**Background**

A rental firm lets laser welding cells to small metal shops, for weeks or months at a time. The cells now have hand-held guns. The firm wants a six-axis arm that stands on the cell's table and guides such a gun along repeat seams. Its units are carried about, set up by new users and sometimes driven into fixtures.

**Goals**

- Rated payload 3 kg, with gun and mount included.
- Tool face at least 900 mm out from the first axis; at least 150° of turn to either side.
- Every joint turns at 100°/s or more.
- Returns to a seam within 0.2 mm.
- 20,000 hours of motion.
- A blow to the gun stops the arm and spares both.
- Controller boards can be changed with the arm on its table.
- Works cost at most 7,000 euro, without gun and laser source.

**Constraints**

- 1,500 arms a year.
- At most 50 kg with the tool but without the hose pack, for two people to lift.
- Base within 260 x 460 mm, sockets included; the cell has no place for a cabinet.
- Single-phase 230 V, 1,200 W rated.
- ISO 10218-1: one fault must not disable the stop, and the arm must not drop when power fails.
- The table has four M8 holes: a front pair 160 mm apart, a rear pair 200 mm apart, 350 mm between pairs.
- Tool face to ISO 9409-1-31.5-4-M5.
- The gun has a 50 mm handle and a 30 mm barrel, their axes 116° apart. Its hoses and 4 mm fibre run in a conduit about 21 mm thick.
- Indoors, with welding fume and dust.

The maker assembles, machines and paints in house, and buys from foundries, forges, moulders, sheet-metal and welding shops, gear cutters, extruders and board assemblers.

## Design

**What full stretch asks of the joints**

The shoulder joint, J2, sits 100 mm in front of the first axis. With 420 mm of upper arm, 400 mm of forearm and 80 mm from wrist to flange, the tool face reaches 1,000 mm.

The worst static case is the arm held out level. I estimate 19.2 kg of links beyond J2, centred 0.45 m out, and put the 3 kg tool 0.15 m beyond the flange. J2 then holds 19.2 x 9.81 x 0.45 + 3 x 9.81 x 1.05 = 116 N m. On the same basis J3 holds about 38 N m, J4 and J5 about 7 N m, and J6 3 N m with the tool's weight 0.1 m off its axis.

**No play at one metre**

An error of 0.2 mm at 1,000 mm is 0.7 minutes of arc. Planetary gearboxes commonly have several minutes of play, so every joint gets a strain wave reducer.

J2 takes a size 32, rated at 137 N m with a 353 N m peak. Size 25, rated at 67 N m, would be overloaded there but suits J3. J4 and J5 are rated at 19 N m, J6 at 7.8 N m.

At 100°/s, J2's 116 N m is 202 W, or about 290 W at 70% efficiency: a 300 W motor. J1 uses the same motor. Its load is acceleration: with an estimated 11 kg m² at full stretch, its 157 N m peak gives 14 rad/s², and 184°/s in about 0.23 s. J3 has 200 W, and J4 to J6 have 100 W each.

At rest, J1's crossed rollers see about 140 N m of tilting against 580 allowed. J4's see about 30 against 187.

**Motors beside the axes**

A motor in line with J2's reducer is simplest, but motor, brake and encoder are 135 mm long and would stand some 230 mm from the arm's middle. I lay the motor across the fork below the joint and drive the reducer by a toothed belt, 24 to 42 teeth. The fork is then 256 mm over its covers, or 128 mm from the middle.

Each motor plate slides in slots to tension its belt. The J2 and J3 input shafts run on two 6901 bearings, so belt pull stays off the wave generator. At an estimated 165 N on the outer bearing and 2,460 rpm the life is (2,890/165)³ x 10⁶/(60 x 2,460) = 36,000 h.

J2 and J3 are forks rather than one-sided joints. The second cheek carries a 6812 bearing on a trunnion whose 48 mm bore lets the harness cross on the axis. At J5 about 7 N m of tilting meets 93 allowed, so one cheek will do.

**Keeping the last motor out of the wrist**

A 100 W motor behind the flange would add 0.65 kg and 100 mm at the worst place. I put J6's motor in the forearm and take its drive through the J5 axis, by a 46:20 spur pair and an 18:36 bevel pair in a sealed grease case. The price is shimming at assembly, and a J6 motor that must also turn when J5 moves. The middle of the wrist stays open, with a 14 mm tube for the tool's cable.

**Fifty wires or ten**

With all amplifiers in the base, five motors with six motor and four encoder wires each would send 50 conductors up through J1. I put each amplifier beside its motor and chain those beyond J1: ten conductors pass J1's 30 mm sleeve, eight pass J4's 15 mm sleeve.

That leaves supply, braking resistor and boards for the base. Supply and resistor are screwed to the side wall, which is to take their heat; how warm it gets has to be worked out. Power, processor and input boards ride on a tray that slides out to the rear; the lamp board sits on the connector plate.

The supply gives 48 V and 1,000 W. All six motors together are rated at 1,100 W, so the controller must plan moves within the supply.

**Stopping and holding**

Each motor has a brake that power holds open. Two stop channels each drop a force-guided relay, and two DC relays in series cut the motor rail.

J1 to J3 also have fixed stops just beyond their ranges. At J2 a 16 mm pin of 42CrMo4 meets urethane buffers at a radius of 61 mm. Peak torque gives 353/0.061 = 5.8 kN; 9.5 mm out from the cheek, that bends the pin to about 140 MPa, against 650 or more at yield when tempered.

**Hoses outside, gun on a breakaway**

The 21 mm conduit cannot pass a 15 mm sleeve, and its fibre dislikes tight bends. It therefore hangs outside in three bows: 1,010 mm from table to upper arm, 640 mm to the elbow and 1,420 mm to the gun. Each bow serves its own joints.

A bought breakaway mount with a switch sits between flange and gun. Two moulded PA6-GF30 halves grip the gun. They clamp on two flats of an aluminium stem, through steel sleeves and brass inserts, so creep of the nylon does not slacken them. The grip on the gun has no sleeves, and its creep is to be tested.

**Castings for 1,500 a year**

Links welded from steel would endanger the 50 kg limit, and milling them from solid would endanger the cost. Pressure die casting cannot form their closed rooms with steel slides. Base, links and wrist are therefore sand cast in A356 round cores, with walls of about 5 mm, 1.2° of draft and 2 mm of stock on milled faces.

Hollow covers are injection moulded, mostly in ABS, with 2° of draft. Sheet-metal plates and brackets are laser cut, and bent where needed. Pulleys are hobbed on aluminium bar, except J5's driven one, which is cut on its steel shaft. Gear shafts are 42CrMo4.

Cost also decides the repeats: one 300 W motor type for J1 and J2, the same small motor, plate, pulley and amplifier at J4 to J6, one arm pulley and one trunnion for both forks, and one cover for both sides of the upper arm. Motors, reducers, belts, bearings, bevel gears, supply, mount and gun are bought.

**Building it and opening it again**

Motor, plate, pulley and amplifier are joined on the bench. The shoulder goes onto the base, then J1's motor from below and the tray from behind. At each fork the next link is set between the cheeks; then come reducer, trunnion, motor and belt. Forearm and wrist follow. The harness is laid as the joints are finished, and covers, tool and hose pack come last.

For service, ten screws free the connector plate and four the tray, once its plugs and earth leads are off.

**Check against the brief**

The three changes called for below must be made before release. The model does not have them yet: it still has J1's amplifier beside its motor, the fixed stops not resized, and no limits that spare the hose pack.

- Payload 3 kg: not shown with the hose pack. At full stretch J2 holds 116 N m without it against 137 rated; links and pack must be weighed. The tool is estimated at 2.5 kg.
- Reach and turn: met, 1,000 mm and ±170°, of which J1's larger stops may take up to 20° each way.
- Joint speed: met at five joints; the slowest, J3, makes 119°/s. It is not shown at J2, which needs about 290 of its 300 W, on estimated masses, to lift the stretched arm at 100°/s; its full 123°/s would take about 360 W there, so only for short moves. The motor's torque-speed curve must cover both.
- Return within 0.2 mm: to be tested.
- 20,000 h: to be tested. The J2 input bearing has margin; the reducers' wave generators and the hose pack are the doubts. Such reducers usually last 7,000 h at rated torque and 2,000 rpm, so the joints' mean loads have to be worked out.
- Blow to the gun: to be tested. The mount's switch leads run down to the table, and the cell must wire them into the stop circuit.
- Boards changed on the table: met for the four controller boards, missed for J1's amplifier. It must move from its motor to the tray, on longer leads; room and cooling there have to be worked out.
- Mass: met. The budget is 42.5 kg; adding up the pieces gives about 45 kg against 50 allowed, to be weighed with the larger stops.
- Base: met, 234 x 418 mm.
- Power: met as a continuous rating if the supply is at least 1,000/1,200 = 83% efficient, which its maker must confirm. For one second the supply can give 2,000 W and draws more; the firm has to say whether its circuit allows that.
- Stop and holding: missed until the fixed stops can catch the loaded arm at full speed; the rest is to be tested and assessed to ISO 10218-1. A torn belt would part any of the six joints from its brake, which may call for a second one.
- Fume and dust: to be tested. Reducers and gears are sealed, but the covers have no gaskets, and must get them if dust enters.
- Table, tool face, gun and conduit: met, with bolts 160, 200 and 350 mm apart, four M5 on 31.5 mm, gun seats of 50 and 30 mm at 116°, and 21.6 mm clamps. The hose gland needs another hole in the table; the firm must be asked for it.
- Cost: not costed; quotes have to be set against the 7,000 euro. Sand castings, moulded covers and repeated pieces serve it.

Weak spots, all still open:

- Near the end of J3's travel the hose pack bends to an estimated 30 mm radius, against 44 mm advisable. At the wrist's extremes it twists an estimated 410° each way, against 225° advisable. Programs that went there often would wear it out early, and a broken fibre lets the laser out. The controller must therefore bar positions beyond either advisable figure, which costs some travel at J3 and nearly half the twist at the wrist. The joint angles at which it does so are to be measured on the first arm.
- J2's stop pin bears peak torque, J1's and J3's stops are not worked out, and none is sized for an unbraked run at full speed. They must be resized, with buffers, to catch the loaded arm at that speed; the buffers' travel, and the strength of the pin, screws and castings that take the blow, have to be worked out. J4 to J6 have only the controller's limits.
- Within the ranges the gun can still hit the arm, and the forearm the base, so the cell's program must keep them apart.
- J1's motor is reached only from below, with the arm off its table, and so is its amplifier until it moves to the tray. Whether that suits the motor is for the firm to say.
- The first castings must be sectioned for voids.

design.py (build123d, millimetres) builds the pieces and their assembly, and ends with product, the parts list, where each made piece names the folder of its shop programs. Its other words: bodies: what moves as one, the first standing still; joins: how the copies of a body hold; joints: a tree, each at 0 in the pose drawn; couples: gears, screws, belts and cables; order: each copy with the way it comes from, and how far; show: about six seconds of the product at work; stands: false if it is held, hung or bolted down; mounted: what a wall, door or bench holds; part_of: the larger machine; yearly: how many are made in a year; spec: the ratings, loads, sizes and flows of such a product; drives: what moves each axis; tools: tool points with their payload; harnesses: wires and cables with their ends, holds and runs, cut to length. Part 1 of 5:

FILE: design.py
"""Six-axis arm with its controller in the base, carrying a laser welding gun.

The base stands in the product's frame. In each link's frame X runs along the link, Y points to its
front (on elbow, forearm and wrist: its belly) and Z along the hinge, to the robot's left.
"""

import math
from bisect import bisect
from collections import defaultdict
from functools import cache
from itertools import accumulate
from types import SimpleNamespace as Sizes

from build123d import *


# ---------------------------------------------------------------- axes
J2_HEIGHT, J2_OFFSET, UPPER_ARM_LENGTH, FOREARM_LENGTH, WRIST_LENGTH = 490, 100, 420, 400, 80
J2_AT, J3_AT, J5_AT = (J2_HEIGHT, J2_OFFSET), (UPPER_ARM_LENGTH, 0), (FOREARM_LENGTH, 0)
POSE = {"J1": -59, "J2": -36.8, "J3": 9.5, "J4": 8, "J5": -63, "J6": 115}
TOOL_CLOCK = 90  # J6's zero is set so that the hose pack reaches to both ends of the range
RANGE = {"J1": (-170, 170), "J2": (-160, 65), "J3": (-51, 190), "J4": (-200, 200), "J5": (-125, 125), "J6": (-360, 360)}
SPEED = {"J1": 184, "J2": 123, "J3": 119, "J4": 271, "J5": 297, "J6": 297}
TORQUE = {"J1": (67, 157), "J2": (137, 353), "J3": (67, 167), "J4": (19, 43), "J5": (19, 43), "J6": (7.8, 23)}

# ---------------------------------------------------------------- shop sizes
WALL, STOCK, DRAFT, LEAD_IN = 5, 2, 1.2, 0.5  # sand castings
COVER_DRAFT, SHUT_OFF, RIB_BLEND = 2, 3, 1.2
SLIP, PRESS, GEAR_PRESS = 0.04, 0.07, 0.02  # play of a spigot; interference of a pulley rim, and of a steel hub or dowel
RING_FIT = 0.01  # a bearing's ring is pressed with this much, or slides with it
SQUEEZE = 0.4  # of rubber in its seat
PITCH = {2: 0.4, 3: 0.5, 4: 0.7, 5: 0.8, 6: 1, 8: 1.25}
CLEARANCE = {2: 2.4, 3: 3.4, 4: 4.5, 5: 5.5, 6: 6.6, 8: 9}
CAP_HEAD = {2: (3.8, 1.5), 3: (5.5, 2.5), 4: (7, 3), 5: (8.5, 4), 6: (10, 5), 8: (13, 6)}  # ISO 4762: across, key
BUTTON_HEAD = {3: (5.7, 1.65, 2), 4: (7.6, 2.2, 2.5)}  # ISO 7380: across, high, key
SUNK_HEAD = {2: (4.5, 1.3)}  # ISO 10642: across, key
WASHER = (9, 0.8)  # captive, on an M4 screw to ISO 10644: across, thick
BONDED_SEAL = (4.5, 7, 1)  # for M4
FACE_SEAL = Sizes(cord=1, wide=1.4, deep=0.75)  # the O-rings that come with the open reducers, and their grooves
BEARINGS = {"684": (4, 9, 4), "688": (8, 16, 5), "6703": (17, 23, 4), "6704": (20, 27, 4), "6800": (10, 19, 5), "6802": (15, 24, 5), "6806": (30, 42, 7), "6901": (12, 24, 6), "6812": (60, 78, 10)}
JOURNALS = {size: bore + RING_FIT / 2 for size, (bore, _, _) in BEARINGS.items()} | {"6800": BEARINGS["6800"][0] - 2 * RING_FIT}  # k5; the 6800's slides
CLINCH = {3: (4.2, 6.3, 1.5), 4: (5.4, 7.9, 2)}  # hole, body, height

# ---------------------------------------------------------------- motors, reducers and belts
MINI_FIT = Sizes(pitch=4.2, mouth=13.9, bus_at=19.1, peg_back=6.6, bus_pegs=(-8.4, 8.4), motor_pegs=(-4.2, 4.2))
MICRO_FIT = Sizes(pitch=3, mouth=9, bus_at=16.5, peg_back=4.7, bus_pegs=(-2.35, 2.35), motor_pegs=(0,))
KEYS = {name: Sizes(name=name, wide=wide, long=long, at=at, floor=shaft / 2 - 0.6 * wide, top=shaft / 2 + 0.4 * wide) for name, shaft, wide, long, at in (
    ("Key", 10, 3, 10, -15.5), ("Large motor key", 14, 5, 16, 21), ("Small motor key", 8, 3, 16, 16), ("Drive shaft key", 8, 3, 6, 71.5))}  # DIN 6885 A; 3 wide on the 8 mm shafts, as servo motors have it
FRAME_60 = Sizes(name="Large", side=60, pilot=50, circle=70, screw=5, corners=(45, 135, 225, 315), flange=7, shaft=14, reach=30, key=KEYS["Large motor key"], brake=35, encoder=22,
                 plate=5, slots=[(x, y) for x in (-40, 40) for y in (-11, 11)], window=(68, -33, 51), board=(63, 84), board_holes=(8, 50), bracket=38, sockets=MINI_FIT)
FRAME_40 = Sizes(name="Small", side=40, pilot=30, circle=46, screw=4, corners=(45, 225), flange=6, shaft=8, reach=25, key=KEYS["Small motor key"], brake=28, encoder=17,
                 plate=4, slots=[(-12, -29), (12, -29), (-12, 46)], window=(54, -23, 40), board=(50, 70), board_holes=(8, 47), bracket=32, sockets=MICRO_FIT)
MOTORS = {300: Sizes(frame=FRAME_60, stator=78, grams=(900, 330, 400, 90)), 200: Sizes(frame=FRAME_60, stator=58, grams=(650, 250, 400, 90)),
          100: Sizes(frame=FRAME_40, stator=55, grams=(310, 100, 190, 50))}
J1_SLOTS = [(-40, -38), (-40, 38), *FRAME_60.slots[2:]]  # all four slots stand outside the belt's loop
BELT_TAKE_UP, BOARD_THICKNESS, BOARD_SETBACK, AMP_FRAME_THICKNESS = 3, 1.6, 3.5, 3
AMP_BRACKET = Sizes(thick=1.5, gap=0.5, foot=14.5, screws_out=9, margin=7, standoff=4)  # hangs from the motor plate, beside the motor's flank

CUP_32 = Sizes(size=32, ratio=120, flange=128, circle=117, count=12, screw=5, pilot=104, spigot=90, output=82, out_circle=55, out_screw=8, grams=(1350, 700, 330, 80, 8))
CUP_25 = Sizes(size=25, ratio=120, flange=100, circle=91, count=10, screw=4, pilot=80, spigot=67, output=62, out_circle=42, out_screw=6, grams=(690, 390, 190, 38, 6))
CUP_32.length, CUP_25.length, CUP_FLANGE, CUP_OUTPUT_SCREWS = 48, 38, 7, 8
HOLLOW_32 = Sizes(name="Hollow reducer 32", size=32, ratio=80, hub=110, hub_circle=100, flange=142, circle=132, count=12, screw=5, length=52, thick=15, skirt=120, skirt_from=12,
                  spline=82, cam=(14, 30), closed=True, shaft=45, bore=36, end_circle=40.5, seals={}, grams=(1500, 1300, 750, 50), rating="118 N m, 304 peak, 580 tilting")
HOLLOW_20 = Sizes(name="Hollow reducer 20", size=20, ratio=80, hub=70, hub_circle=62, flange=90, circle=84, count=12, screw=3, length=42, thick=12, skirt=77, skirt_from=10,
                  spline=51, cam=(12, 22), closed=True, shaft=30, bore=21, end_circle=25.5, seals={}, grams=(460, 400, 260, 14), rating="34 N m, 74 peak, 187 tilting")
FLAT_20 = Sizes(name="Flat reducer 20", size=20, ratio=80, hub=70, hub_circle=62, flange=90, circle=84, count=12, screw=3, length=19, thick=6, skirt=77, skirt_from=7,
                spline=51, cam=(3.5, 10), closed=False, shaft=32, bore=18, end_circle=24, seals={"hub": 66.5, "flange": 74}, grams=(230, 210, 80, 8), rating="24 N m, 51 peak, 93 tilting")
HOLLOW_14 = Sizes(name="Hollow reducer 14", size=14, ratio=50, hub=53, hub_circle=47, flange=68, circle=61.5, count=6, screw=3, length=23.5, thick=20, skirt=68, skirt_from=3.5,
                  spline=36, cam=(7, 14), closed=False, shaft=22, bore=17, seals={"flange": 54.5}, grams=(150, 220, 60, 5), rating="high-torque type, 9 N m average, 23 peak")
DIAPHRAGM_RECESS, PULLEY_WEB, PULLEY_SCREWS = 1.5, 3, 6
T5, T2_5 = Sizes(name="T5", pitch=5, under=0.85, groove=1.95, hob=1.5, backlash=0.5, face=11, belt=10, back=1, rim=1), Sizes(name="T2.5", pitch=2.5, under=0.5, groove=1.2, hob=0.8, backlash=0.25, face=7, belt=6, back=0.6, rim=0.8)  # DIN 7721
PULLEYS = {"Large motor pulley": Sizes(form=T5, teeth=24, bore=14, key=FRAME_60.key, grub=(4, 6), step=32, rim=44),
           "Small motor pulley": Sizes(form=T2_5, teeth=40, bore=8, key=FRAME_40.key, grub=(3, 8), step=28, rim=36),
           "J1 pulley": Sizes(form=T5, teeth=42, unit=HOLLOW_32), "Arm pulley": Sizes(form=T5, teeth=42, bore=10),
           "Hollow pulley": Sizes(form=T2_5, teeth=48, unit=HOLLOW_20), "J5 input shaft": Sizes(form=T2_5, teeth=44)}
BELTS = {"J1": ("Large motor pulley", "J1 pulley", 75), "J2": ("Large motor pulley", "Arm pulley", 92), "J3": ("Large motor pulley", "Arm pulley", 102),
         "J4": ("Small motor pulley", "Hollow pulley", 78), "J5": ("Small motor pulley", "J5 input shaft", 144), "J6": ("Small motor pulley", "Small motor pulley", 190)}
INPUT = Sizes(cap=4, spigot=5, hub=34, hub_from=-9.5, hub_to=14, bearings=(-8, 8), clip=(25.2, 1.2), cord=1.5, seat=10, collar=15, end=-22.5, flange=(32, 15, 18.5), circle=22, pulley_at=10.5, dish=54)
PRELOAD = Sizes(bore=19.5, d=23.5, free=14, turns=6, newtons=25)  # wave spring between the input shaft's bearings
TRUNNION = Sizes(flange=100, circle=91, count=6, thick=5, pilot=80, shoulder=64, bore=48, access=72, play=0.2, end_play=0.5)

# ---------------------------------------------------------------- base
COLUMN, BASE_TOP, BOX_HALF, BOX_TOP, BOX_END, BOX_CHAMFER = 186, 255, 91, 224, 290, 12
FOOT = Sizes(high=18, front=-100, half=102, side_to=110, rear_half=117, rear_from=240, rear=288,
             corner=6, blend=6, relief_half=73, relief=5)  # to take the floor plate
BASE_BOLTS = [(-80, -80), (80, -80), (-100, 270), (100, 270)]
LUG = Sizes(y=5, z=151, long=34, high=22, out=103)
BASE_FLOOR, J1_WEB, J1_SCREWS_AT, J1_SEAL = 11, (199, 213), 200.5, (179, 6)
HANGER = Sizes(screws=[(-42, 46), (42, 46)], tongue=8, half=10, neck=(62, 80))
J1_HUB_AT, J1_PULLEY_AT, J1_MOTOR_AT = 210, 182, 165
J1_STOP = Sizes(r=79.5, screw=8, boss=13)  # two screw heads, on base and shoulder, that meet at 170.6 degrees either way
HATCH = Sizes(half=60, front=-60, rear=160)
HATCH_SCREWS = [(x, y) for x in (-66.5, 66.5) for y in (-35, 55, 150)]
PANEL = Sizes(half=88.5, bottom=7, top=220, thick=1.5, chamfer=11, opening=(78, 19, 206))
PANEL_SCREWS = [(-78, 211), (0, 214), (78, 211), (0, 12), *[(x, z) for x in (-84, 84) for z in (12, 80.5, 150)]]
PORTS = {"emergency": (26, 174, 14, 55), "outputs": (24, 130, 11, 27), "inputs": (24, 95, 11, 38), "memory": (5.5, 164, 16, 9), "pc": (4, 143, 13, 14), "lan": (5, 120.5, 15.5, 18)}  # x, z, wide, high
POWER_LAMP, RESET, PENDANT, CORD_CLIP = (0, 189), (1.5, 179), (59.5, 151), (59, 114)
STATUS_LAMPS = [(-49, 131.5), (-49, 119), (-49, 106.5), (-49, 94), (-36.5, 106.5), (-36.5, 94)]
LAMP_BOARD = Sizes(x=(-68, -26), z=(84, 142), posts=[(-62, 90), (-62, 136)], gap=10.5)
INLET = Sizes(at=(48, 51.5), hole=(28, 32), cover=(56, 41, 26), screws=[(37, 78), (68, 25)], deep=20, flange=2.5, cord=8, earth=(70, 62))
OPTION = Sizes(at=(5.5, 57), cover=(26, 68), hole=(18, 46), screws=[(5.5, 86), (5.5, 28)])

# ---------------------------------------------------------------- controller
TRAY = Sizes(x=-11, thick=1.5, y=(160, 274), z=(20, 200), foot=(172, 268, 44), pin=(14, 182), stud=(18, 240), earth=(215, 62),
             tab_to=-49, tab_wide=14, tabs=(32, 191), screws_x=(-26, -42))
TRAY_SEAT, TRAY_SCREWS = TRAY.y[1] + TRAY.thick, [(z, x) for z in TRAY.tabs for x in TRAY.screws_x]
SINK_WALL = BOX_HALF - WALL  # supply and braking resistor are screwed to this wall, which takes their heat
SUPPLY = Sizes(thick=41, y=(-16, 204), z=(25, 140), screws=[(y, z) for y in (50, 190) for z in (35, 130)], boss=2, pad=((22, 202), (45, 120), 2.5))
SUPPLY_FACE = SINK_WALL - SUPPLY.boss
RESISTOR = Sizes(thick=20, y=(80, 230), z=(156, 196), screws=[(95, 176), (215, 176)])
POWER_BOARD = Sizes(y=(160, 264), z=(40, 183), posts=[(y, z) for y in (165, 259) for z in (45, 178)] + [(212, 112)], gap=6.5)
CPU_BOARD = Sizes(y=(170, 288), z=(104, 198), posts=[(y, z) for y in (176, 258) for z in (110, 192)], gap=POWER_BOARD.gap)
IO_BOARD = Sizes(y=(170, 288), z=(74, 203), gap=20)
PINS = {name: nets.split() for name, nets in {
    "large bus": "GND GND PE SCREEN CANL +48V +48V VLOGIC VSAFE CANH", "small bus": "GND PE SCREEN CANL +48V VLOGIC VSAFE CANH",
    "motor": "PE VSAFE BRAKE U V W", "encoder": "+5V GND ENC_A ENC_B", "supply": "VIN VIN VIN GND GND GND", "resistor": "DUMP DUMP_FEED",
    "control": "+24V GND CANH CANL STOP1 STOP2 ENABLE START SEE_RELEASED SEE_BETWEEN SEE_BUS SEE_SAFE SEE_DUMP",
    "pendant": "+24V GND TP_A TP_B PENDANT1 PENDANT2 BUTTON1 BUTTON2 GUARD1 GUARD2 TEACH1 TEACH2 STOP1 STOP2",
    "io": "+24V +3V3 GND SCK MOSI MISO LATCH OUT_OFF STOP1 STOP2 TP_A TP_B", "lamps": "PROGRAM AUTO TEACH TEST ESTOP ERROR GND"}.items()}
BRACKET = Sizes(thick=1.5, holes=22, foot=(32, 12), hole_back=9.5, tongue=(12, 40), head=(18, 4))

# ---------------------------------------------------------------- shoulder and upper arm
FORK = Sizes(inner=84, floor=90, seat=94, rim=108, cover=20, edge=9, skin=2.5, screw=4, gap=2)
SHOULDER_FOOT, J1_RECESS, SHOULDER_FLOOR = 259, 3, 272
SHOULDER_HUB, SHOULDER_BELLY, SHOULDER_WAIST = 77, (365, 31, 73), (372, 148, -40)  # radius at J2; x, y, radius
SHOULDER_NECK = [(253, -93, 93, -93, 93, 2), (282, -91, 92, -92, 92, 2), (315, -78, 91, -88, 88, 2), (355, -54, 88, -81, 81, 2), (385, -28, 70, -68, 68, 2)]  # x, y, y, z, z, fullness
SHOULDER_CROTCH = [(520, -120, 30), (404, -60, 12), (402, 10, -26), (480, 90, 78), (384, 86, -18), (376, 160, 14), (560, 230, 30), (620, 100, 30)]
BARREL, BARREL_WEB = 152, 10
ARM_CHEEK, ARM_BULGE = 62, (252, -14)
ARM_BULB = [(-10, 9, 55), (14.5, -24, 23), (14.5, 42, 23)]  # round the J3 motor, from its axis
ARM_NECK = [(10, -70, 58, -77, 77, 3.6), (55, -80, 42, -75, 75, 3.5), (105, -85, 20, -61, 61, 3), (150, -84, 16, -58, 58, 3), (200, -76, 26, -75, 75, 3), (245, -66, 35, -81, 81, 3)]
TIE_BAR, TIE_HORN, ARM_BAR, ELBOW_BAR = 8, 20, (52, -8), (-41, 44)  # cast bars that the harness is tied to
ARM_BOSS = Sizes(x=103, z=46, top=13, d=18, side=(110, -52), side_top=60)
J2_STOP = Sizes(r=61, angle=255, pin=16, long=40, flange=(38, 4), screws=29, boss=(42, 26), track=19, deep=16, wall=6)  # a pin in the far cheek runs in a track of the barrel
J2_BUFFER = Sizes(d=22, high=15, r=60, beyond=19, boss=36)  # at each end of the track; the pin meets it a degree beyond the range
J3_DOG = Sizes(r=(70, 82), angle=190, wide=13, low=65)  # a degree beyond the range it meets the elbow's bumper or the end of its rib
BUMPER = Sizes(d=13, high=13, stud=5, j2_z=94, j3_at=(36, -58), j3_z=60)

# ---------------------------------------------------------------- elbow, forearm and wrist
ELBOW_BODY = [(-66, -80, 68, -61, 61, 4), (-20, -82, 72, -62, 62, 4), (30, -82, 70, -64, 64, 3.3), (62, -76, 68, -66, 66, 2.5), (88, -67, 67, -67, 67, 2)]
ELBOW = Sizes(rear=-62, front=84, ring=120, rib=(72, -51, 43, 77), buttress=(78, -57, -40), web=8, j4_web=(62, 72), j4_hub=70, pad=(-18, 48, (-12, 38), -84), cover=22, edge=14, pulley=48, motor=33)
ELBOW_COVER_OUTLINE = [(-36, -17, 43), (24, -17, 43), (24, 17, 43), (-36, 17, 43)]
ELBOW_SCREWS = [(-50, -50), (-50, 50), (46, -45), (46, 45)]  # y, z
FOREARM_ROOT = [(82, -66, 66, -66, 66, 2), (110, -62, 62, -62, 62, 2), (150, -56, 56, -52, 56, 2), (195, -52, 52, -42, 56, 4.5)]  # round where it turns beside the J3 motor's housing
FOREARM = Sizes(rear=86, recess=2, wall=(110, 120), clip_pad=((208, 284), (-22, 32), 3), half=55, start=176, corner=22, body_end=307, far_rim=-48, cheek=45.5, seat=51, floor=50, rim=61, cover=18, far_cover=13, edge=8, skin=2, screw=3, sweep=16, motor_y=-9, bar=(164, -8), rib=(27, 33), scallop=96)
FOREARM_SCREWS = [(x, y) for x in (202, 320, 398) for y in (-48.5, 48.5)] + [(FOREARM_LENGTH + 48.5, 0)]
FOREARM_FAR_SCREWS = [(x, y) for x in (202, 245, 288) for y in (-48.5, 48.5)]
J5_HUB_AT, J5_PULLEY_AT, J6_PULLEY_AT = 38, 59.5, 68
J5_INPUT = Sizes(cap=2, hub=46, bearing_at=51, bore=13, screws=4, seal=(12, 16, 3))
J6_INPUT = Sizes(journals=(2, 17.5), end=30.5, flat=9.5, boss=35, seal=(22, 3))  # from the reducer's hub face
J6_PLATE = Sizes(d=52.6, thick=1.8, sunk=0.5, hub=31, lip=1.5, spigot=2.2, inside=37, circle=46.5, screw=2, clip=(27.8, 1))
WRIST = Sizes(back=43.5, far=-41, crown=4, drum=(110, 92), edge=14, chin=[(0, 0, 43), (-28, -21, 18), (0, 0, 42), (28, -21, 18)], step=49, step_slope=15, blend=2, nose_d=76, nose=79,
              face=17, rear=18, bore=40, bore_from=25, j6_hub=70.5)  # drum: across at the cheek and on the far side; chin: y, z, radius
WRIST_MOUTH = Sizes(half=22, far=-25, corner=12)  # the tool's lines enter the drum here
GREASE_PLUG = Sizes(x=35, screw=4, seat=40, sunk=6)  # on the wrist's belly
WRIST_LID = Sizes(d=92, z=(33, 40), bore=20.5, circle=78, angles=(112, 126, 234, 248), heads_at=23, dowel=(-39.5, 0), dowel_in=(8.5, 3.5), seal_at=36.5)
GEARS = Sizes(module=1, wheel=46, layshaft=20, pinion=18, crown=36, face=6, z=(26.5, 32), backlash=0.1, pocket=69, bearings_from=21, crown_hub=24, crown_back=15.8, pinion_bore=6, pinion_from=13.5, pinion_way=21)
SHIM, SHIMS = 0.2, {"Pinion shim": (21, 23.8), "End play shim": (7, 8.8), "Wheel shim": (20.1, 22)}  # each chosen from 0.1 to 0.3, for the backlash and the tooth contact
DRIVE_SHAFT_FLOAT = 0.4  # under the 688's outer ring: the 6800 alone locates the J6 drive shaft
LAYSHAFT_AT = GEARS.module * (GEARS.wheel + GEARS.layshaft) / 2
WRIST_TUBE = Sizes(ring=33, thick=4, circle=26.5, count=6, d=16, bore=14, end=74, gland=(20, 1.15))  # its flange squeezes the O-ring along the axis
TOOL_FACE = Sizes(pilot=40, recess=20, circle=31.5, screw=5, dowel=5, disc=67, disc_from=-7.5, neck=55, bore=17)  # ISO 9409-1-31.5-4-M5

# ---------------------------------------------------------------- tool and hose holder
ADAPTER = Sizes(d=92, hub=(66, 5), collar=24, neck=78, long=34, pocket=50, floor=7, circle=66, cable=6, side_holes=14)
DIAMOND_PIN = Sizes(head=5.5, land=1.4, shank=4, long=6)
MOUNT = Sizes(d=85, long=38, circle=49, socket=(14, 40))  # the switch's socket: along, angle
STEM = Sizes(flange=60, thick=14, neck=38, shoulder=109, spigot=30, flats=24, end=131, bore=12, cross=[(121, -10.5), (121, 10.5)], cross_hole=4.3)  # flats and cross screws
HOLDER = Sizes(half=32, wall=3, draft=0.8, split=0.3, grip=26, boss=10, well=9.5, sleeve=6, ribs=(126.5, 206), window=[(134, 20), (190, 20), (190, 100), (134, 100)],
               outline=[(113, -31, 4), (166, -76, 4), (254, 9, 4), (255, 17, 4), (213, 39, 4), (124, 76, 4), (102, 71, 4), (101, 28, -8)],
               screws=[(166, -62), (240, 11), (115, 60)])
GUN = Sizes(knee=(170, -16), barrel_angle=-45, handle_angle=71, head=36, collar=30, tube=13, nozzle=122, tip=167, handle_from=50, handle=50, grip=54, ring=5, grip_from=182, grip_to=268, plug=24, plug_to=305, fitting=16,
            optics=[(-22, -16), (38, -16), (38, 16), (12, 40), (-34, 40), (-34, 0)], scanner=[(136, 34), (176, 22), (188, 82), (137, 90)])
TONGUE = Sizes(r=85, angle=55, beyond=6, rise=0.25, wide=12, y=(-16, -11.2))  # it leads the hose pack away to the side
HOSE_HOLDER = Sizes(x=(-18, 60), half=23, axis=-103, aside=26, top=-124, swing=133, bore=21.6, wall=3, ribs=(29,), grip=13, feet=(-2, 38),
                    screws=[(x, y) for x in (16, 42) for y in (-16.5, 16.5)])
HOSE_FLAT = Sizes(angle=15, deep=2)  # on the cap's crown, where it faces the motor's housing at the end of J3's range
HOSE_BEND = Sizes(x=18, r=52, angle=40)  # the hose leaves the holder toward the robot's right, and so rolls up sideways in the upper arm's fork
BOOT = Sizes(neck=26, d=28, straight=2, r=50, angle=45, collar=(34, 10), roll=18)
HOSE_CLIP = Sizes(at=(116, -130), turn=-15, d=26, wide=15, tab=2, screw=20)  # on the upper arm's right side
HOSE_BRACKET = Sizes(x=(103, 139), y=(-38, -62, -120), z=(-62, -137), thick=3, screws=[(112, -46), (130, -46)])  # toe, web, tip; seat, outer face
GLAND = Sizes(at=(-220, 150), flange=(54, 15), nut=(32, 30), neck=(25, 60))  # across, up to
SWITCH_CABLE, FOREARM_CLIPS = 4, [(222, 24), (266, 2)]  # x, z
CLIP_TURNS, CLIP_POSTS = (0, -100), (0, 15)


# ================================================================ modelling helpers
CUT = Mode.SUBTRACT
RISING = (Align.CENTER, Align.CENTER, Align.MIN)
CORNER = (Align.MIN, Align.MIN, Align.MIN)
MACHINING = []  # the machined features, in the order in which they are cut


def slope(degrees):
    return math.tan(math.radians(degrees))


def polar(r, degrees, about=(0, 0)):
    return about[0] + r * math.cos(math.radians(degrees)), about[1] + r * math.sin(math.radians(degrees))


def heading(a, b):
    return math.degrees(math.atan2(b[1] - a[1], b[0] - a[0]))


def bolt_circle(d, count, about=(0, 0), first=None):
    return [polar(d / 2, (180 / count if first is None else first) + 360 * k / count, about) for k in range(count)]


def level(axis, at=0):
    """The plane across an axis. Its x and y are: across X, y and z; across Y, z and x; across Z, x and y."""
    return {"X": Plane.YZ, "Y": Plane.ZX, "Z": Plane.XY}[axis[-1]].offset(at)


def lift(z):
    return Pos(0, 0, z)


def rod(d, a, b, spots=((0, 0),), axis="Z", mode=Mode.ADD):
    with Locations(*[level(axis, min(a, b)) * Pos(*spot) for spot in spots]):
        return Cylinder(d / 2, abs(b - a), align=RISING, mode=mode)


def hole(d, a, b, spots=((0, 0),), axis="Z"):
    return rod(d, a, b, spots, axis, CUT)


def block(x, y, z, mode=Mode.ADD):
    with Locations((min(x), min(y), min(z))):
        return Box(abs(x[1] - x[0]), abs(y[1] - y[0]), abs(z[1] - z[0]), align=CORNER, mode=mode)


def polygon(points, radius=0):
    face = Face(Wire.make_polygon([Vector(*p) for p in points]))
    face = face if face.normal_at().Z > 0 else -face
    return face.fillet_2d(radius, face.vertices()) if radius else face


def rectangle(x, y, radius=0):
    return polygon([(x[0], y[0]), (x[1], y[0]), (x[1], y[1]), (x[0], y[1])], radius)


def sector(inner, outer, first, last):
    rims = [[polar(r, a) for a in (first, (first + last) / 2, last)] for r in (inner, outer)]
    face = Face(Wire([*(Edge.make_three_point_arc(*rim) for rim in rims), *(Edge.make_line(rims[0][k], rims[1][k]) for k in (0, 2))]))
    return face if face.normal_at().Z > 0 else -face


def cove(x, y, r):
    """What a blend fills in the corner at x, y, between a wall and the floor to its right."""
    return (rectangle((x - 1, x + r), (y - 1, y + r)) - Pos(x + r, y + r) * Face(Wire.make_circle(r))).face()


def prism(face, a, b, axis="Z", mode=Mode.ADD):
    return extrude(level(axis, a) * face, b - a, dir=level(axis).z_dir, mode=mode)


def turned(profile, axis="Z", at=(0, 0), mode=Mode.ADD):
    """Revolves a closed profile of (diameter, place along the axis)."""
    frame = Plane(level(axis) * Pos(*at))
    return revolve(frame * Face(Wire.make_polygon([(d / 2, 0, z) for d, z in profile])), Axis(frame.origin, frame.z_dir), mode=mode)


def outline(circles, grow=0):
    """Arcs (x, y, radius), anticlockwise, joined by their tangents; a negative radius is hollow."""
    arcs = [((x, y), r + grow) for x, y, r in circles]
    pairs = list(zip(arcs, arcs[1:] + arcs[:1]))
    normals = [heading(a, b) - math.degrees(math.acos((p - q) / math.dist(a, b))) for (a, p), (b, q) in pairs]
    edges = []
    for k, ((a, p), (b, q)) in enumerate(pairs):
        come, go = normals[k - 1], normals[k]
        turn = (go - come) % 360 if p > 0 else -((come - go) % 360)
        edges += [Edge.make_three_point_arc(polar(p, come, a), polar(p, come + turn / 2, a), polar(p, go, a)), Edge.make_line(polar(p, go, a), polar(q, go, b))]
    return Face(Wire(edges))


def corners(x, y, r):
    return [(x[0] + r, y[0] + r, r), (x[1] - r, y[0] + r, r), (x[1] - r, y[1] - r, r), (x[0] + r, y[1] - r, r)]


def drafted(circles, levels, true_at, grow=0, draft=DRAFT, axis="Z", mode=Mode.ADD):
    """An outline that has its size at true_at, and narrows away from the parting at 0."""
    return loft([level(axis, z) * outline(circles, grow + (abs(true_at) - abs(z)) * slope(draft)) for z in levels], ruled=True, mode=mode)


def section(x, y0, y1, z0, z1, n):
    """The outline across X at x. n: 2 an ellipse, 3 full, 6 nearly square. Both halves lean in from the parting at z = 0."""
    y, half, edges = (y0 + y1) / 2, (y1 - y0) / 2, []
    for high in (z1, z0):
        lean = slope(1.5) * abs(high) * min(n - 2, 1)
        turns = [k * math.pi / 400 for k in range(401)]
        rise = [abs(math.sin(t)) ** (2 / n) if 0 < k < 400 else 0 for k, t in enumerate(turns)]
        fine = [Vector(x, y + (half - lean * r) * math.copysign(abs(math.cos(t)) ** (2 / n), math.cos(t)), high * r) for t, r in zip(turns, rise)]
        run = [0, *accumulate((b - a).length for a, b in zip(fine, fine[1:]))]
        spots = [(bisect(run, s := run[-1] * k / 12) - 1, s) for k in range(1, 12)]
        points = [fine[0], *(fine[i] + (fine[i + 1] - fine[i]) * ((s - run[i]) / (run[i + 1] - run[i])) for i, s in spots), fine[-1]]
        ways = [Vector(0, -lean, way * high).normalized() * (run[-1] / 12) for way in (1, -1)]
        edges.append(Edge.make_spline(points, ways, parameters=list(range(13)), scale=False))
    return Wire(edges)


def flowing(rows, wall=0, count=14):
    """A smooth solid along X through rows (x, y0, y1, z0, z1, n); with wall, the room inside it."""
    rows = [(x, y0 + wall, y1 - wall, z0 + wall, z1 - wall, n) for x, y0, y1, z0, z1, n in rows]
    rates = [[(v - u) / (b[0] - a[0]) for u, v in zip(a, b)] for a, b in zip(rows, rows[1:])]
    slopes = [rates[0], *([2 * p * q / (p + q) if p * q > 0 else 0 for p, q in zip(a, b)] for a, b in zip(rates, rates[1:])), rates[-1]]
    sections = []
    for i in range(count):
        x = rows[0][0] + (rows[-1][0] - rows[0][0]) * i / (count - 1)
        k = min(bisect([row[0] for row in rows], x), len(rows) - 1) - 1
        h = rows[k + 1][0] - rows[k][0]
        t = (x - rows[k][0]) / h
        sections.append(section(*[(1 + 2 * t) * (1 - t) ** 2 * a + t * (1 - t) ** 2 * h * p + t * t * (3 - 2 * t) * b + t * t * (t - 1) * h * q for a, b, p, q in zip(rows[k], rows[k + 1], slopes[k], slopes[k + 1])]))
    return Solid.make_loft(sections)


def sign(side):
    return 1 if side[0] == "+" else -1


def leave_stock(side, at, pull, half):
    """Trims a casting to the stock over a face that lies along the pull: a ridge on the parting, with draft to both sides."""
    out, across = level(side).z_dir * sign(side), level(pull).z_dir
    ridge = Plane(level(side, at).origin + out * (STOCK + half * slope(DRAFT)), across, across.cross(out))
    extrude(ridge * polygon([(-200, -200 * slope(DRAFT)), (0, 0), (200, -200 * slope(DRAFT)), (200, 40), (-200, 40)]), 700, both=True, mode=CUT)


def machined(kind, name, side, at, **sizes):
    """side: the way that the machined face looks; at: its place on that axis."""
    MACHINING.append(Sizes(kind=kind, name=name, side=side, at=at, before=Part(solids()), **sizes))


def face_off(name, side, at, u=(-700, 700), v=(-700, 700)):
    machined("face", name, side, at, u=u, v=v)
    prism(rectangle(u, v), at, at + 10 * sign(side), side, CUT)


def seat(name, side, at, d, depth, spot=(0, 0), fit=False):
    """A milled recess or bore; one that fits has a lead-in."""
    machined("seat", name, side, at, d=d, depth=depth, spots=[spot], fit=fit)
    s = sign(side)
    mouth = [(d, at - s * LEAD_IN), (d + 2 * LEAD_IN, at)] if fit else [(d, at)]
    turned([(0, at - s * depth), (d, at - s * depth), *mouth, (0, at)], side, spot, CUT)


def pad(name, side, at, spots, cutter=16, high=STOCK + 1):
    """A pad, milled flat in one pass over its screw holes."""
    machined("pad", name, side, at, spots=spots, d=cutter, high=high)
    if len(spots) == 1:
        hole(cutter, at, at + high * sign(side), spots, side)
    else:
        prism(outline([(*spot, cutter / 2) for spot in spots]), at, at + high * sign(side), side, CUT)


def drill(name, side, at, d, depth, spots, kind="drill"):
    """kind: drill, ream or counterbore."""
    machined(kind, name, side, at, d=d, depth=depth, spots=spots)
    hole(d, at, at - depth * sign(side), spots, side)


def blind_ream(name, side, at, d, depth, spots):
    drill(name, side, at, d, depth, spots, "ream")
    hole(d, at, at - (depth + 1) * sign(side), spots, side)
    hole(round(d - 0.2, 1), at, at - (depth + 2) * sign(side), spots, side)


def countersink(name, side, at, d, spots):
    machined("countersink", name, side, at, d=d, spots=spots)
    for spot in spots:
        turned([(0, at - sign(side) * d / 2), (d, at), (0, at)], side, spot, CUT)


def tap(name, side, at, m, depth, spots, through=False):
    machined("tap", name, side, at, d=m, depth=depth, spots=spots, through=through)
    hole(m, at, at - (depth + 2 * PITCH[m] * through) * sign(side), spots, side)
    hole(m - PITCH[m], at, at - (depth + (4 if through else 2) * PITCH[m]) * sign(side), spots, side)


def involute(module, teeth, r, backlash):
    """Half the angle of a tooth gap at radius r, at 20 degrees of pressure angle."""
    roll = lambda radius: (lambda a: math.tan(a) - a)(math.acos(min(1, module * teeth / 2 * math.cos(math.radians(20)) / radius)))
    return math.degrees((math.pi / 2 + backlash / module) / teeth - roll(module * teeth / 2) + roll(r))


def cut_teeth(module, teeth, tip, backlash, a, b, shift):
    root, backlash = module * (teeth / 2 - 1.25 + shift), backlash - 2 * shift * module * slope(20)
    flanks = [[polar(r, s * involute(module, teeth, r, backlash)) for r in (root, (root + tip / 2) / 2, tip / 2 + 0.15)] for s in (-1, 1)]
    gap = Face(Wire([*(Edge.make_three_point_arc(*flank) for flank in flanks), *(Edge.make_line(flanks[0][k], flanks[1][k]) for k in (0, 2))]))
    extrude([Pos(0, 0, a) * Rot(0, 0, 360 * (k + 0.5) / teeth) * gap for k in range(teeth)], b - a, dir=(0, 0, 1), mode=CUT)


# ================================================================ where belts put the motors
def pitch_diameter(pulley):
    return PULLEYS[pulley].teeth * PULLEYS[pulley].form.pitch / math.pi


def centres(joint):
    small, large, teeth = BELTS[joint]
    d, e = pitch_diameter(small), pitch_diameter(large)
    free = teeth * PULLEYS[small].form.pitch - math.pi * (d + e) / 2
    return (free + math.sqrt(free ** 2 - 2 * (e - d) ** 2)) / 4


def fork_motor(joint, axis_at, belly):
    """The motor's face in a fork: its X toward the axis, its window in the middle of the cheek."""
    aside = sum(FRAME_60.window[1:]) / 2
    return Pos(*axis_at, FORK.seat) * Rot(0, 0, heading(belly, axis_at)) * Pos(-math.sqrt(centres(joint) ** 2 - aside ** 2), -aside)


def spots_of(place, spots, axis="Z"):
    return [tuple(level(axis).to_local_coords((place * Pos(*spot)).position))[:2] for spot in spots]


def motor_window(place, frame):
    wide, y0, y1 = frame.window
    return Pos(0, 0, -place.position.Z) * place * rectangle((-wide / 2, wide / 2), (y0, y1), 4)


MOTOR_AT = {"J1": Pos(0, centres("J1"), J1_MOTOR_AT) * Rot(0, 0, 90), "J2": fork_motor("J2", J2_AT, SHOULDER_BELLY), "J3": fork_motor("J3", J3_AT, ARM_BULGE),
            "J4": Plane((ELBOW.motor, -centres("J4"), 0), (0, -1, 0), (1, 0, 0)).location,
            **{j: Pos(FOREARM_LENGTH - math.sqrt(centres(j) ** 2 - FOREARM.motor_y ** 2), FOREARM.motor_y, FOREARM.seat) for j in ("J5", "J6")}}
SHOULDER_OUTLINE = [SHOULDER_BELLY, (*J2_AT, SHOULDER_HUB), SHOULDER_WAIST]
SHOULDER_SCREWS = [polar(SHOULDER_HUB - 7, a, J2_AT) for a in (-30, 120)] + [polar(SHOULDER_BELLY[2] - 7, a, SHOULDER_BELLY) for a in (130, 260)]
ARM_OUTLINE = [(*ARM_BULGE, ARM_CHEEK), (*J3_AT, ARM_CHEEK)]
ARM_COVER_AT = Pos(*J3_AT) * Rot(0, 0, heading(ARM_BULGE, J3_AT))
ARM_COVER_SCREWS = [(x, s * (ARM_CHEEK - 7)) for x in (-5, -155) for s in (-1, 1)]
ARM_MOTOR_HOUSING = [(*spots_of(MOTOR_AT["J3"], [(x, y)])[0], r) for x, y, r in ARM_BULB]
FOREARM_BOX = corners((FOREARM.start, FOREARM.body_end), (-FOREARM.half, FOREARM.half), FOREARM.corner)
FOREARM_TAIL = (FOREARM.start + 38, 0, 40)
FOREARM_OUTLINE = [FOREARM_BOX[0], (*J5_AT, FOREARM.half), FOREARM_BOX[3], FOREARM_TAIL]
FOREARM_FAR_OUTLINE = [*FOREARM_BOX[:2], (FOREARM.body_end - 38, 0, 40), *FOREARM_BOX[2:], FOREARM_TAIL]
J2_STOP_AT = Pos(*polar(J2_STOP.r, J2_STOP.angle, J2_AT), -FORK.rim) * Rot(0, 0, J2_STOP.angle)
J2_STOP_SCREWS = bolt_circle(J2_STOP.screws, 2)
J2_TRACK_ENDS = [J2_STOP.angle + end + s * J2_BUFFER.beyond for s, end in zip((-1, 1), RANGE["J2"])]
J2_BUFFERS = [polar(J2_BUFFER.r, a) for a in J2_TRACK_ENDS]
J5_UNIT_AT = Pos(*J5_AT) * Rot(0, 0, heading(tuple(MOTOR_AT["J5"].position), J5_AT))  # the belt runs between the flange screws
J5_HUB_SCREWS = bolt_circle(FLAT_20.hub_circle, FLAT_20.count)[1:-1]  # none under the layshaft's gear
CLIP_SEAT = -FOREARM.half - FOREARM.clip_pad[2]
ANCHOR = Sizes(m=8, long=35, grip=FOOT.high - 1 + 1.6)  # it grips the spot-faced foot and a washer
HOSE_CLIP_SCREW = polar(HOSE_CLIP.screw, HOSE_CLIP.turn + 90, HOSE_CLIP.at)
BOOT_COLLAR = Pos(BOOT.straight, BOOT.r) * Rot(0, 0, BOOT.angle) * Pos(0, -BOOT.r)
BRACKET_HOLES = [(BRACKET.hole_back, s * BRACKET.holes / 2) for s in (-1, 1)]


# ================================================================ castings: the skin with its stock, the cored room, then the machining
def box_section(inset, bottom):
    half, top = BOX_HALF - inset, BOX_TOP - inset
    return polygon([(bottom, -half), (top - BOX_CHAMFER, -half), (top, BOX_CHAMFER - half), (top + 2, 0), (top, half - BOX_CHAMFER), (top - BOX_CHAMFER, half), (bottom, half)], 4)


@cache
def base_skin():
    with BuildPart() as skin:
        rod(COLUMN, -10, BASE_TOP + 10)
        prism(box_section(0, -12), 0, BOX_END + 10, "Y")
        drafted(corners((FOOT.front - STOCK, FOOT.side_to), (-14, FOOT.high), 4), (-FOOT.half, 0, FOOT.half), FOOT.half, axis="X")
        drafted(corners((FOOT.rear_from, FOOT.rear), (-15, FOOT.high + 1), 5), (-FOOT.rear_half, 0, FOOT.rear_half), FOOT.rear_half, axis="X")
        revolve(Plane.XZ * cove(COLUMN / 2, FOOT.high + 0.1, FOOT.blend), Axis.Z)
        for top, first, last in ((FOOT.high, 0, FOOT.side_to - 4), (FOOT.high + 1, FOOT.rear_from + 5, FOOT.rear - 5)):
            blend = Solid.extrude(Plane.XZ.offset(-first) * cove(BOX_HALF, top, FOOT.blend), (0, last - first, 0))
            add([blend, blend.mirror(Plane.YZ)])
        drafted(corners((LUG.y - LUG.long / 2, LUG.y + LUG.long / 2), (LUG.z - LUG.high / 2, LUG.z + LUG.high / 2), 5), (-LUG.out, 0, LUG.out), LUG.out, axis="X")
        drafted(corners((FOOT.front - STOCK, -78), (BASE_TOP + 0.1, BASE_TOP + 10), 1.5), (-30, 0, 30), 0, axis="X")  # tooling lug, milled off with the top
        block((-FOOT.rear_half, FOOT.rear_half), (FOOT.front - 10, FOOT.front), (-20, BASE_TOP + 20), CUT)
        for x, y, turn in ((FOOT.half, FOOT.front, -1), (FOOT.half, FOOT.side_to, 1), (FOOT.rear_half, FOOT.rear_from, -1), (FOOT.rear_half, FOOT.rear, 1)):
            for s in (-1, 1):  # the feet's corners
                centre, middle = (s * (x - FOOT.corner + 0.5), y - turn * (FOOT.corner - 0.5)), heading((0, 0), (s, turn))
                prism(Pos(*centre) * sector(FOOT.corner, 2 * FOOT.corner, middle - 45, middle + 45), -20, FOOT.high + 5, mode=CUT)
        for side, at, half in (("-Z", 0, FOOT.rear_half), ("+Z", BASE_TOP, COLUMN / 2), ("+Y", BOX_END, BOX_HALF)):
            leave_stock(side, at, "X", half)
    return skin.part


def j1_posts():
    """The J1 motor and the harness hanger hang from three posts, with two screws in each."""
    slots = spots_of(MOTOR_AT["J1"], J1_SLOTS)
    return [slots[0], HANGER.screws[1]], [slots[1], HANGER.screws[0]], slots[2:]


@cache
def base_room():
    half, sill, lintel = PANEL.opening
    with BuildPart() as room:
        prism(box_section(WALL, BASE_FLOOR), 0, BOX_END - 9, "Y")
        rod(COLUMN - 1, J1_WEB[0], BASE_TOP, mode=CUT)
        turned([(0, BASE_FLOOR), (COLUMN - 22, BASE_FLOOR), (COLUMN - 2 * WALL, BASE_FLOOR + 6), (COLUMN - 2 * WALL, J1_WEB[0] - 8), (COLUMN - 26, J1_WEB[0]), (72, J1_WEB[0]), (72, J1_WEB[1]),
                (COLUMN - 22, J1_WEB[1]), (COLUMN - 2 * WALL, J1_WEB[1] + 6), (COLUMN - 2 * WALL, BASE_TOP + 12), (0, BASE_TOP + 12)])
        prism(rectangle((-HATCH.half, HATCH.half), (HATCH.front, HATCH.rear), 12), -12, BASE_FLOOR + 1)
        prism(rectangle((sill, lintel), (-half, half), 4), BOX_END - 10, BOX_END + 12, "Y")
        for pair, root in zip(j1_posts(), (J1_WEB[0] + 1, J1_WEB[0] + 1, BOX_TOP)):
            prism(outline([(*spot, 5.5) for spot in pair]), J1_MOTOR_AT + FRAME_60.plate - STOCK, root, mode=CUT)
        prism(outline([(0, J1_STOP.r, J1_STOP.boss / 2), (0, COLUMN / 2, J1_STOP.boss)]), J1_WEB[1] - 1, BASE_TOP - J1_SEAL[1] + STOCK, mode=CUT)
        rod(14, BASE_FLOOR - 1, TRAY.z[0] - 3, [TRAY.pin], mode=CUT)
        rod(12, SUPPLY_FACE, BOX_HALF, SUPPLY.screws, "X", CUT)
        for pair, root in ((TRAY_SCREWS[:2], 0), (TRAY_SCREWS[2:], BOX_TOP)):
            prism(outline([(*spot, 5.5) for spot in pair]), TRAY_SEAT - 14, TRAY_SEAT + STOCK, "Y", CUT)
            block(TRAY.screws_x, (TRAY_SEAT - 14, TRAY_SEAT - 4), (pair[0][0], root), CUT)
    return room.part


def make_base():
    motor_face = J1_MOTOR_AT + FRAME_60.plate
    with BuildPart() as base:
        add(base_skin())
        add(base_room(), mode=CUT)
        face_off("connector plate face", "+Y", BOX_END)
        tap("connector plate", "+Y", BOX_END, 4, 9, [(z, x) for x, z in PANEL_SCREWS], through=True)
        pad("lower tray seat", "+Y", TRAY_SEAT, TRAY_SCREWS[:2])
        pad("upper tray seat", "+Y", TRAY_SEAT, TRAY_SCREWS[2:])
        tap("tray screws", "+Y", TRAY_SEAT, 4, 9, TRAY_SCREWS)
        drill("J1 reducer screws", "+Z", J1_WEB[1], CLEARANCE[HOLLOW_32.screw], J1_WEB[1] - J1_WEB[0], bolt_circle(HOLLOW_32.hub_circle, HOLLOW_32.count))
        face_off("top of the column", "+Z", BASE_TOP)
        face_off("feet", "-Z", 0)
        face_off("relief between the feet", "-Z", FOOT.relief, u=(-FOOT.relief_half, FOOT.relief_half))
        for pair in j1_posts():
            pad("motor post", "-Z", motor_face, pair)
        drill("J1 screw faces", "-Z", J1_WEB[0], 10, J1_SCREWS_AT - J1_WEB[0], bolt_circle(HOLLOW_32.hub_circle, HOLLOW_32.count), "counterbore")
        drill("anchor holes", "-Z", 0, CLEARANCE[8], FOOT.high + 3, BASE_BOLTS)
        drill("tray pin", "-Z", FOOT.relief, TOOL_FACE.dowel - GEAR_PRESS, TRAY.z[0] - FOOT.relief - 2, [TRAY.pin], "ream")
        tap("floor plate", "-Z", FOOT.relief, 4, BASE_FLOOR - FOOT.relief, HATCH_SCREWS, through=True)
        tap("motor plate and hanger", "-Z", motor_face, 4, 10, sum(j1_posts(), []))
        seat("dust seal seat", "+Z", BASE_TOP, *J1_SEAL, fit=True)
        seat("J1 reducer pilot", "+Z", J1_WEB[1], HOLLOW_32.hub, J1_WEB[1] - J1_HUB_AT, fit=True)
        drill("anchor bolt faces", "+Z", FOOT.high + FOOT.blend, 17, FOOT.blend + 1, BASE_BOLTS, "counterbore")
        tap("J1 stop", "+Z", BASE_TOP - J1_SEAL[1], J1_STOP.screw, 14, [(0, J1_STOP.r)])
        drill("supply and resistor screws", "+X", BOX_HALF, CLEARANCE[4], WALL + SUPPLY.boss, SUPPLY.screws + RESISTOR.screws)
    return base.part


def fork_room(circles, screws, axis_at, cup, motor):
    """Both cheeks' pockets with their bosses and seats, the bores on the axis, and the motor's window."""
    for s in (1, -1):
        with BuildPart() as pocket:
            drafted(circles, (s * FORK.floor, s * (FORK.rim + STOCK + 1)), FORK.rim, -WALL, -DRAFT)
            fillet(pocket.edges().group_by(Axis.Z)[0 if s > 0 else -1], 3)
            rod(11, s * FORK.inner, s * (FORK.rim + 5), screws, mode=CUT)
            rod(cup.flange + 20 if s > 0 else TRUNNION.flange, s * FORK.inner, s * (FORK.seat + STOCK), [axis_at], mode=CUT)
            for posts in (FRAME_60.slots[:2], FRAME_60.slots[2:]):
                prism(outline([(*spot, 6.5) for spot in spots_of(motor, posts)]), s * FORK.inner, s * (FORK.seat + STOCK), mode=CUT)
            rod((cup.pilot if s > 0 else TRUNNION.pilot) - 2 * STOCK, s * (FORK.inner - 1), s * FORK.rim, [axis_at])
        add(pocket.part)
    prism(motor_window(motor, FRAME_60), -FORK.rim, FORK.rim)


def machine_fork(screws, axis_at, cup, motor):
    posts = spots_of(motor, FRAME_60.slots)
    for side, flange, pilot, circle, count, m in (("+Z", cup.flange, cup.pilot, cup.circle, cup.count, cup.screw), ("-Z", TRUNNION.flange, TRUNNION.pilot, TRUNNION.circle, TRUNNION.count, 4)):
        rim, floor = sign(side) * FORK.rim, sign(side) * FORK.seat
        face_off("cover rim", side, rim)
        seat("flange seat", side, rim, flange + 2, FORK.rim - FORK.seat, axis_at)
        seat("pilot bore", side, floor, pilot, FORK.seat - FORK.inner + 0.5, axis_at, fit=True)
        pad("pad", side, floor, posts[:2])
        pad("pad", side, floor, posts[2:])
        tap("flange screws", side, floor, m, FORK.seat - FORK.inner, bolt_circle(circle, count, axis_at), through=True)
        tap("pad screws", side, floor, 4, FORK.seat - FORK.inner + 1.5, posts, through=True)
        tap("cover screws", side, rim, FORK.screw, 9, screws)

@cache
def shoulder_skin():
    with BuildPart() as skin:
        drafted(SHOULDER_OUTLINE, (-FORK.rim - STOCK, 0, FORK.rim + STOCK), FORK.rim)
        add(flowing(SHOULDER_NECK))
        leave_stock("-X", SHOULDER_FOOT, "Z", COLUMN / 2)
    return skin.part


@cache
def shoulder_gap():
    with BuildPart() as gap:
        drafted(SHOULDER_CROTCH[::-1], (-FORK.inner, 0, FORK.inner), FORK.inner)
    return gap.part


@cache
def shoulder_room():
    x, y, r = SHOULDER_BELLY
    with BuildPart() as room:
        add(flowing(SHOULDER_NECK, WALL + 1))
        block((0, SHOULDER_FLOOR), (-100, 100), (-100, 100), CUT)
        rod(2 * (r - WALL + 1), -FORK.inner + 1, FORK.inner - 1, [(x, y)])
        prism(outline(SHOULDER_CROTCH[::-1], WALL + 2), -FORK.rim, FORK.rim, mode=CUT)
        rod(HOLLOW_32.bore + 3, SHOULDER_FOOT - 10, SHOULDER_FLOOR + 1, axis="X")
        fork_room(SHOULDER_OUTLINE, SHOULDER_SCREWS, J2_AT, CUP_32, MOTOR_AT["J2"])
        long, wide = J2_STOP.boss
        prism(outline([(*spot, wide / 2) for spot in spots_of(J2_STOP_AT, bolt_circle(long - wide, 2))]), -FORK.rim - 5, -FORK.inner, mode=CUT)
    return room.part


def make_shoulder():
    top, bumper = J2_HEIGHT + SHOULDER_HUB, [(J2_OFFSET, BUMPER.j2_z)]
    with BuildPart() as shoulder:
        add(shoulder_skin())
        add(shoulder_gap(), mode=CUT)
        add(shoulder_room(), mode=CUT)
        machine_fork(SHOULDER_SCREWS, J2_AT, CUP_32, MOTOR_AT["J2"])
        drill("J2 stop pin", "-Z", -FORK.rim, J2_STOP.pin, FORK.rim - FORK.inner, spots_of(J2_STOP_AT, [(0, 0)]), "ream")
        tap("J2 stop screws", "-Z", -FORK.rim, 4, 9, spots_of(J2_STOP_AT, J2_STOP_SCREWS))
        face_off("foot", "-X", SHOULDER_FOOT)
        seat("J1 reducer pilot", "-X", SHOULDER_FOOT, HOLLOW_32.flange + 0.1, J1_RECESS, fit=True)
        seat("sleeve recess", "-X", SHOULDER_FOOT + J1_RECESS, HOLLOW_32.shaft + 10.2, 2)
        tap("J1 reducer screws", "-X", SHOULDER_FOOT + J1_RECESS, HOLLOW_32.screw, SHOULDER_FLOOR - SHOULDER_FOOT - J1_RECESS, bolt_circle(HOLLOW_32.circle, HOLLOW_32.count), through=True)
        tap("J1 stop", "-X", SHOULDER_FOOT, J1_STOP.screw, SHOULDER_FLOOR - SHOULDER_FOOT, [(J1_STOP.r, 0)], through=True)
        drill("bumper face", "+X", top + 1, BUMPER.d + 1, 1.5, bumper, "counterbore")
        tap("bumper", "+X", top - 0.5, BUMPER.stud, 7.5, bumper)
    return shoulder.part


def barrel_room(d, cup, web, bar):
    """A barrel between two cheeks: open toward the reducer, whose output it takes on a web; a bearing hub in its far wall."""
    face, end, bearing = FORK.seat - cup.length, FORK.inner - FORK.gap, BEARINGS["6812"][1]
    rod(d - 1, face - web - STOCK, end + 10, mode=CUT)
    rod(bearing + 14, -end - 10, 14 - end, mode=CUT)
    rod(TIE_BAR, -end, face, [bar], mode=CUT)
    inside = d - 2 * WALL
    turned([(0, face + STOCK), (inside - 8, face + STOCK), (inside, face + STOCK + 4), (inside, end + STOCK + 1), (0, end + STOCK + 1)])
    rod(TRUNNION.access - 2 * STOCK, -end - STOCK - 1, 0)


def machine_barrel(d, cup, web):
    face, end, (_, bearing, wide) = FORK.seat - cup.length, FORK.inner - FORK.gap, BEARINGS["6812"]
    span = (-d / 2 - 4, d / 2 + 4)
    face_off("barrel end", "+Z", end, span, span)
    seat("reducer output pilot", "+Z", face + STOCK, cup.output, STOCK, fit=True)
    drill("reducer output screws", "+Z", face, CLEARANCE[cup.out_screw], web + STOCK, bolt_circle(cup.out_circle, CUP_OUTPUT_SCREWS))
    face_off("barrel end", "-Z", -end, span, span)
    seat("access bore", "-Z", -end, TRUNNION.access, 15)
    seat("bearing seat", "-Z", -end, bearing + 2 * RING_FIT, wide + TRUNNION.end_play, fit=True)
    drill("screw faces", "-Z", face - web - STOCK, CAP_HEAD[cup.out_screw][0] + 2, STOCK, bolt_circle(cup.out_circle, CUP_OUTPUT_SCREWS), "counterbore")


def j2_track(wall=0):
    s, (first, last) = J2_STOP, J2_TRACK_ENDS
    return sector(s.r - s.track / 2 - wall, s.r + s.track / 2 + wall, first - wall, last + wall)


@cache
def upper_arm_skin():
    end = FORK.inner - FORK.gap + STOCK
    with BuildPart() as skin:
        turned([(0, -end), (BARREL - 1, -end), (BARREL - 1 + 2 * end * slope(DRAFT), 0), (BARREL - 1, end), (0, end)])
        add(flowing(ARM_NECK))
        drafted(ARM_MOTOR_HOUSING, (-FORK.inner, 0, FORK.inner), FORK.inner)
        for s in (-1, 1):
            drafted(ARM_OUTLINE, (s * FORK.inner, s * (FORK.rim + STOCK)), FORK.rim)
        drafted([(*polar(r, J3_DOG.angle, J3_AT), J3_DOG.wide / 2) for r in J3_DOG.r], (J3_DOG.low, FORK.inner), J3_DOG.low, draft=-DRAFT)
        loft([lift(-end) * j2_track(0.3), lift(J2_STOP.deep + STOCK - end) * j2_track(-0.3)], ruled=True, mode=CUT)
        prism(outline([(ARM_BOSS.z, ARM_BOSS.x, ARM_BOSS.d / 2), (ARM_BOSS.z / 2, ARM_BOSS.x, ARM_BOSS.d / 2 + 1)]), -10, ARM_BOSS.top + STOCK, "Y")
        turned([(0, 40), (ARM_BOSS.d, 40), (ARM_BOSS.d - 4, ARM_BOSS.side_top + STOCK), (0, ARM_BOSS.side_top + STOCK)], at=ARM_BOSS.side)
        drafted([(*spot, 7) for spot in HOSE_BRACKET.screws], (-50, HOSE_BRACKET.z[0] - STOCK), HOSE_BRACKET.z[0], draft=3 * DRAFT)
    return skin.part


@cache
def upper_arm_room():
    inside, end = BARREL - 2 * WALL, FORK.inner - FORK.gap
    with BuildPart() as housing:  # where it stands out from under the cheeks, it has end walls of its own
        prism(outline(ARM_OUTLINE, -WALL), -FORK.inner + 1, FORK.inner - 1)
        prism(outline(ARM_MOTOR_HOUSING), WALL - FORK.inner, FORK.inner - WALL)
        prism(outline(ARM_MOTOR_HOUSING, 1 - WALL), -FORK.inner, FORK.inner, mode=Mode.INTERSECT)
    with BuildPart() as room:
        add(flowing(ARM_NECK, WALL + 0.5))
        turned([(0, 6 - end), (inside - 8, 6 - end), (inside, 10 - end), (inside, 40), (0, 40)])
        barrel_room(BARREL, CUP_32, BARREL_WEB, ARM_BAR)
        prism(j2_track(J2_STOP.wall), -end, J2_STOP.deep + WALL - end, mode=CUT)
        rod(J2_BUFFER.boss, -end, J2_STOP.deep + WALL - end, J2_BUFFERS, mode=CUT)
        rod(ARM_BOSS.d - 4, ARM_BOSS.top - 18, ARM_BOSS.top + 20, [(ARM_BOSS.z, ARM_BOSS.x)], "Y", CUT)
        add(housing.part)
        fork_room(ARM_OUTLINE, spots_of(ARM_COVER_AT, ARM_COVER_SCREWS), J3_AT, CUP_25, MOTOR_AT["J3"])
    return room.part


def make_upper_arm():
    with BuildPart() as arm:
        add(upper_arm_skin())
        add(upper_arm_room(), mode=CUT)
        machine_fork(spots_of(ARM_COVER_AT, ARM_COVER_SCREWS), J3_AT, CUP_25, MOTOR_AT["J3"])
        machine_barrel(BARREL, CUP_32, BARREL_WEB)
        for spot in J2_BUFFERS:
            seat("buffer seat", "-Z", FORK.gap - FORK.inner, J2_BUFFER.d - SQUEEZE, J2_STOP.deep, spot)
        pad("side boss", "+Z", ARM_BOSS.side_top, [ARM_BOSS.side])
        tap("side boss", "+Z", ARM_BOSS.side_top, 4, 9, [ARM_BOSS.side], through=True)
        pad("hose bracket", "-Z", HOSE_BRACKET.z[0], HOSE_BRACKET.screws)
        tap("hose bracket", "-Z", HOSE_BRACKET.z[0], 4, 10, HOSE_BRACKET.screws, through=True)
        drill("dress boss face", "+Y", ARM_BOSS.top + 6, ARM_BOSS.d + 2, 6, [(ARM_BOSS.z, ARM_BOSS.x)], "counterbore")
        tap("dress boss", "+Y", ARM_BOSS.top, 5, 12, [(ARM_BOSS.z, ARM_BOSS.x)])
    return arm.part


@cache
def elbow_skin():
    end, (x0, x1, (z0, z1), top), (*rib, high) = FORK.inner - FORK.gap + STOCK, ELBOW.pad, ELBOW.rib
    with BuildPart() as skin:
        add(flowing(ELBOW_BODY))
        turned([(0, -end), (ELBOW.ring - 1, -end), (ELBOW.ring - 1 + 2 * end * slope(DRAFT), 0), (ELBOW.ring - 1, end), (0, end)])
        drafted(corners((x0, x1), (top - STOCK, top + 20), 4), (z0, 0, z1), z1)
        drafted([(*BUMPER.j3_at, 9), (BUMPER.j3_at[0] * 0.7, BUMPER.j3_at[1] * 0.7, 12)], (20, BUMPER.j3_z + 1), BUMPER.j3_z)
        for r, first, last in (rib, ELBOW.buttress):  # the buttress cradles the bumper, whose stud then only keeps it in place
            loft([lift(z) * sector(ELBOW.ring / 2 - 10, r + grow, first - grow, last + grow) for z, grow in ((30, 1), (high, 0))], ruled=True)
        leave_stock("+X", ELBOW.front, "Z", 67)
        leave_stock("-X", ELBOW.rear, "Z", 61)
    return skin.part


@cache
def elbow_room():
    posts = spots_of(MOTOR_AT["J4"], FRAME_40.slots, "X")
    with BuildPart() as room:
        add(flowing(ELBOW_BODY, WALL))
        rod(ELBOW.ring - 30, -FORK.inner + 14, 0)
        barrel_room(ELBOW.ring - 2, CUP_25, ELBOW.web, ELBOW_BAR)
        rod(TIE_BAR - 2, ELBOW_BAR[0], ELBOW_BAR[0] + TIE_HORN, [(ELBOW_BAR[1], 0)], "X", CUT)
        block((ELBOW.j4_web[0] - STOCK, ELBOW.j4_web[1]), (-90, 90), (-90, 90), CUT)
        rod(42, ELBOW.j4_web[0] - STOCK - 1, ELBOW.j4_web[1] + 1, axis="X")
        prism(outline([(*spot, 6) for spot in posts[:2]]), ELBOW.motor + FRAME_40.plate - STOCK, ELBOW.j4_web[0], "X", CUT)
        prism(outline([(*posts[2], 6), (posts[2][0] * 1.3, posts[2][1] * 1.3, 6)]), ELBOW.motor + FRAME_40.plate - STOCK, ELBOW.j4_web[0], "X", CUT)
        for y, z in ELBOW_SCREWS:
            prism(outline([(y, z, 4.5), (y * 1.3, z * 1.3, 4.5)]), ELBOW.rear - 10, ELBOW.rear + 14, "X", CUT)
        rod(16, ELBOW.pad[3], ELBOW.pad[3] + 12, [(HOSE_HOLDER.aside, x) for x in HOSE_HOLDER.feet], "Y", CUT)
        rod(16, BUMPER.j3_z - 14, BUMPER.j3_z, [BUMPER.j3_at], mode=CUT)
    return room.part
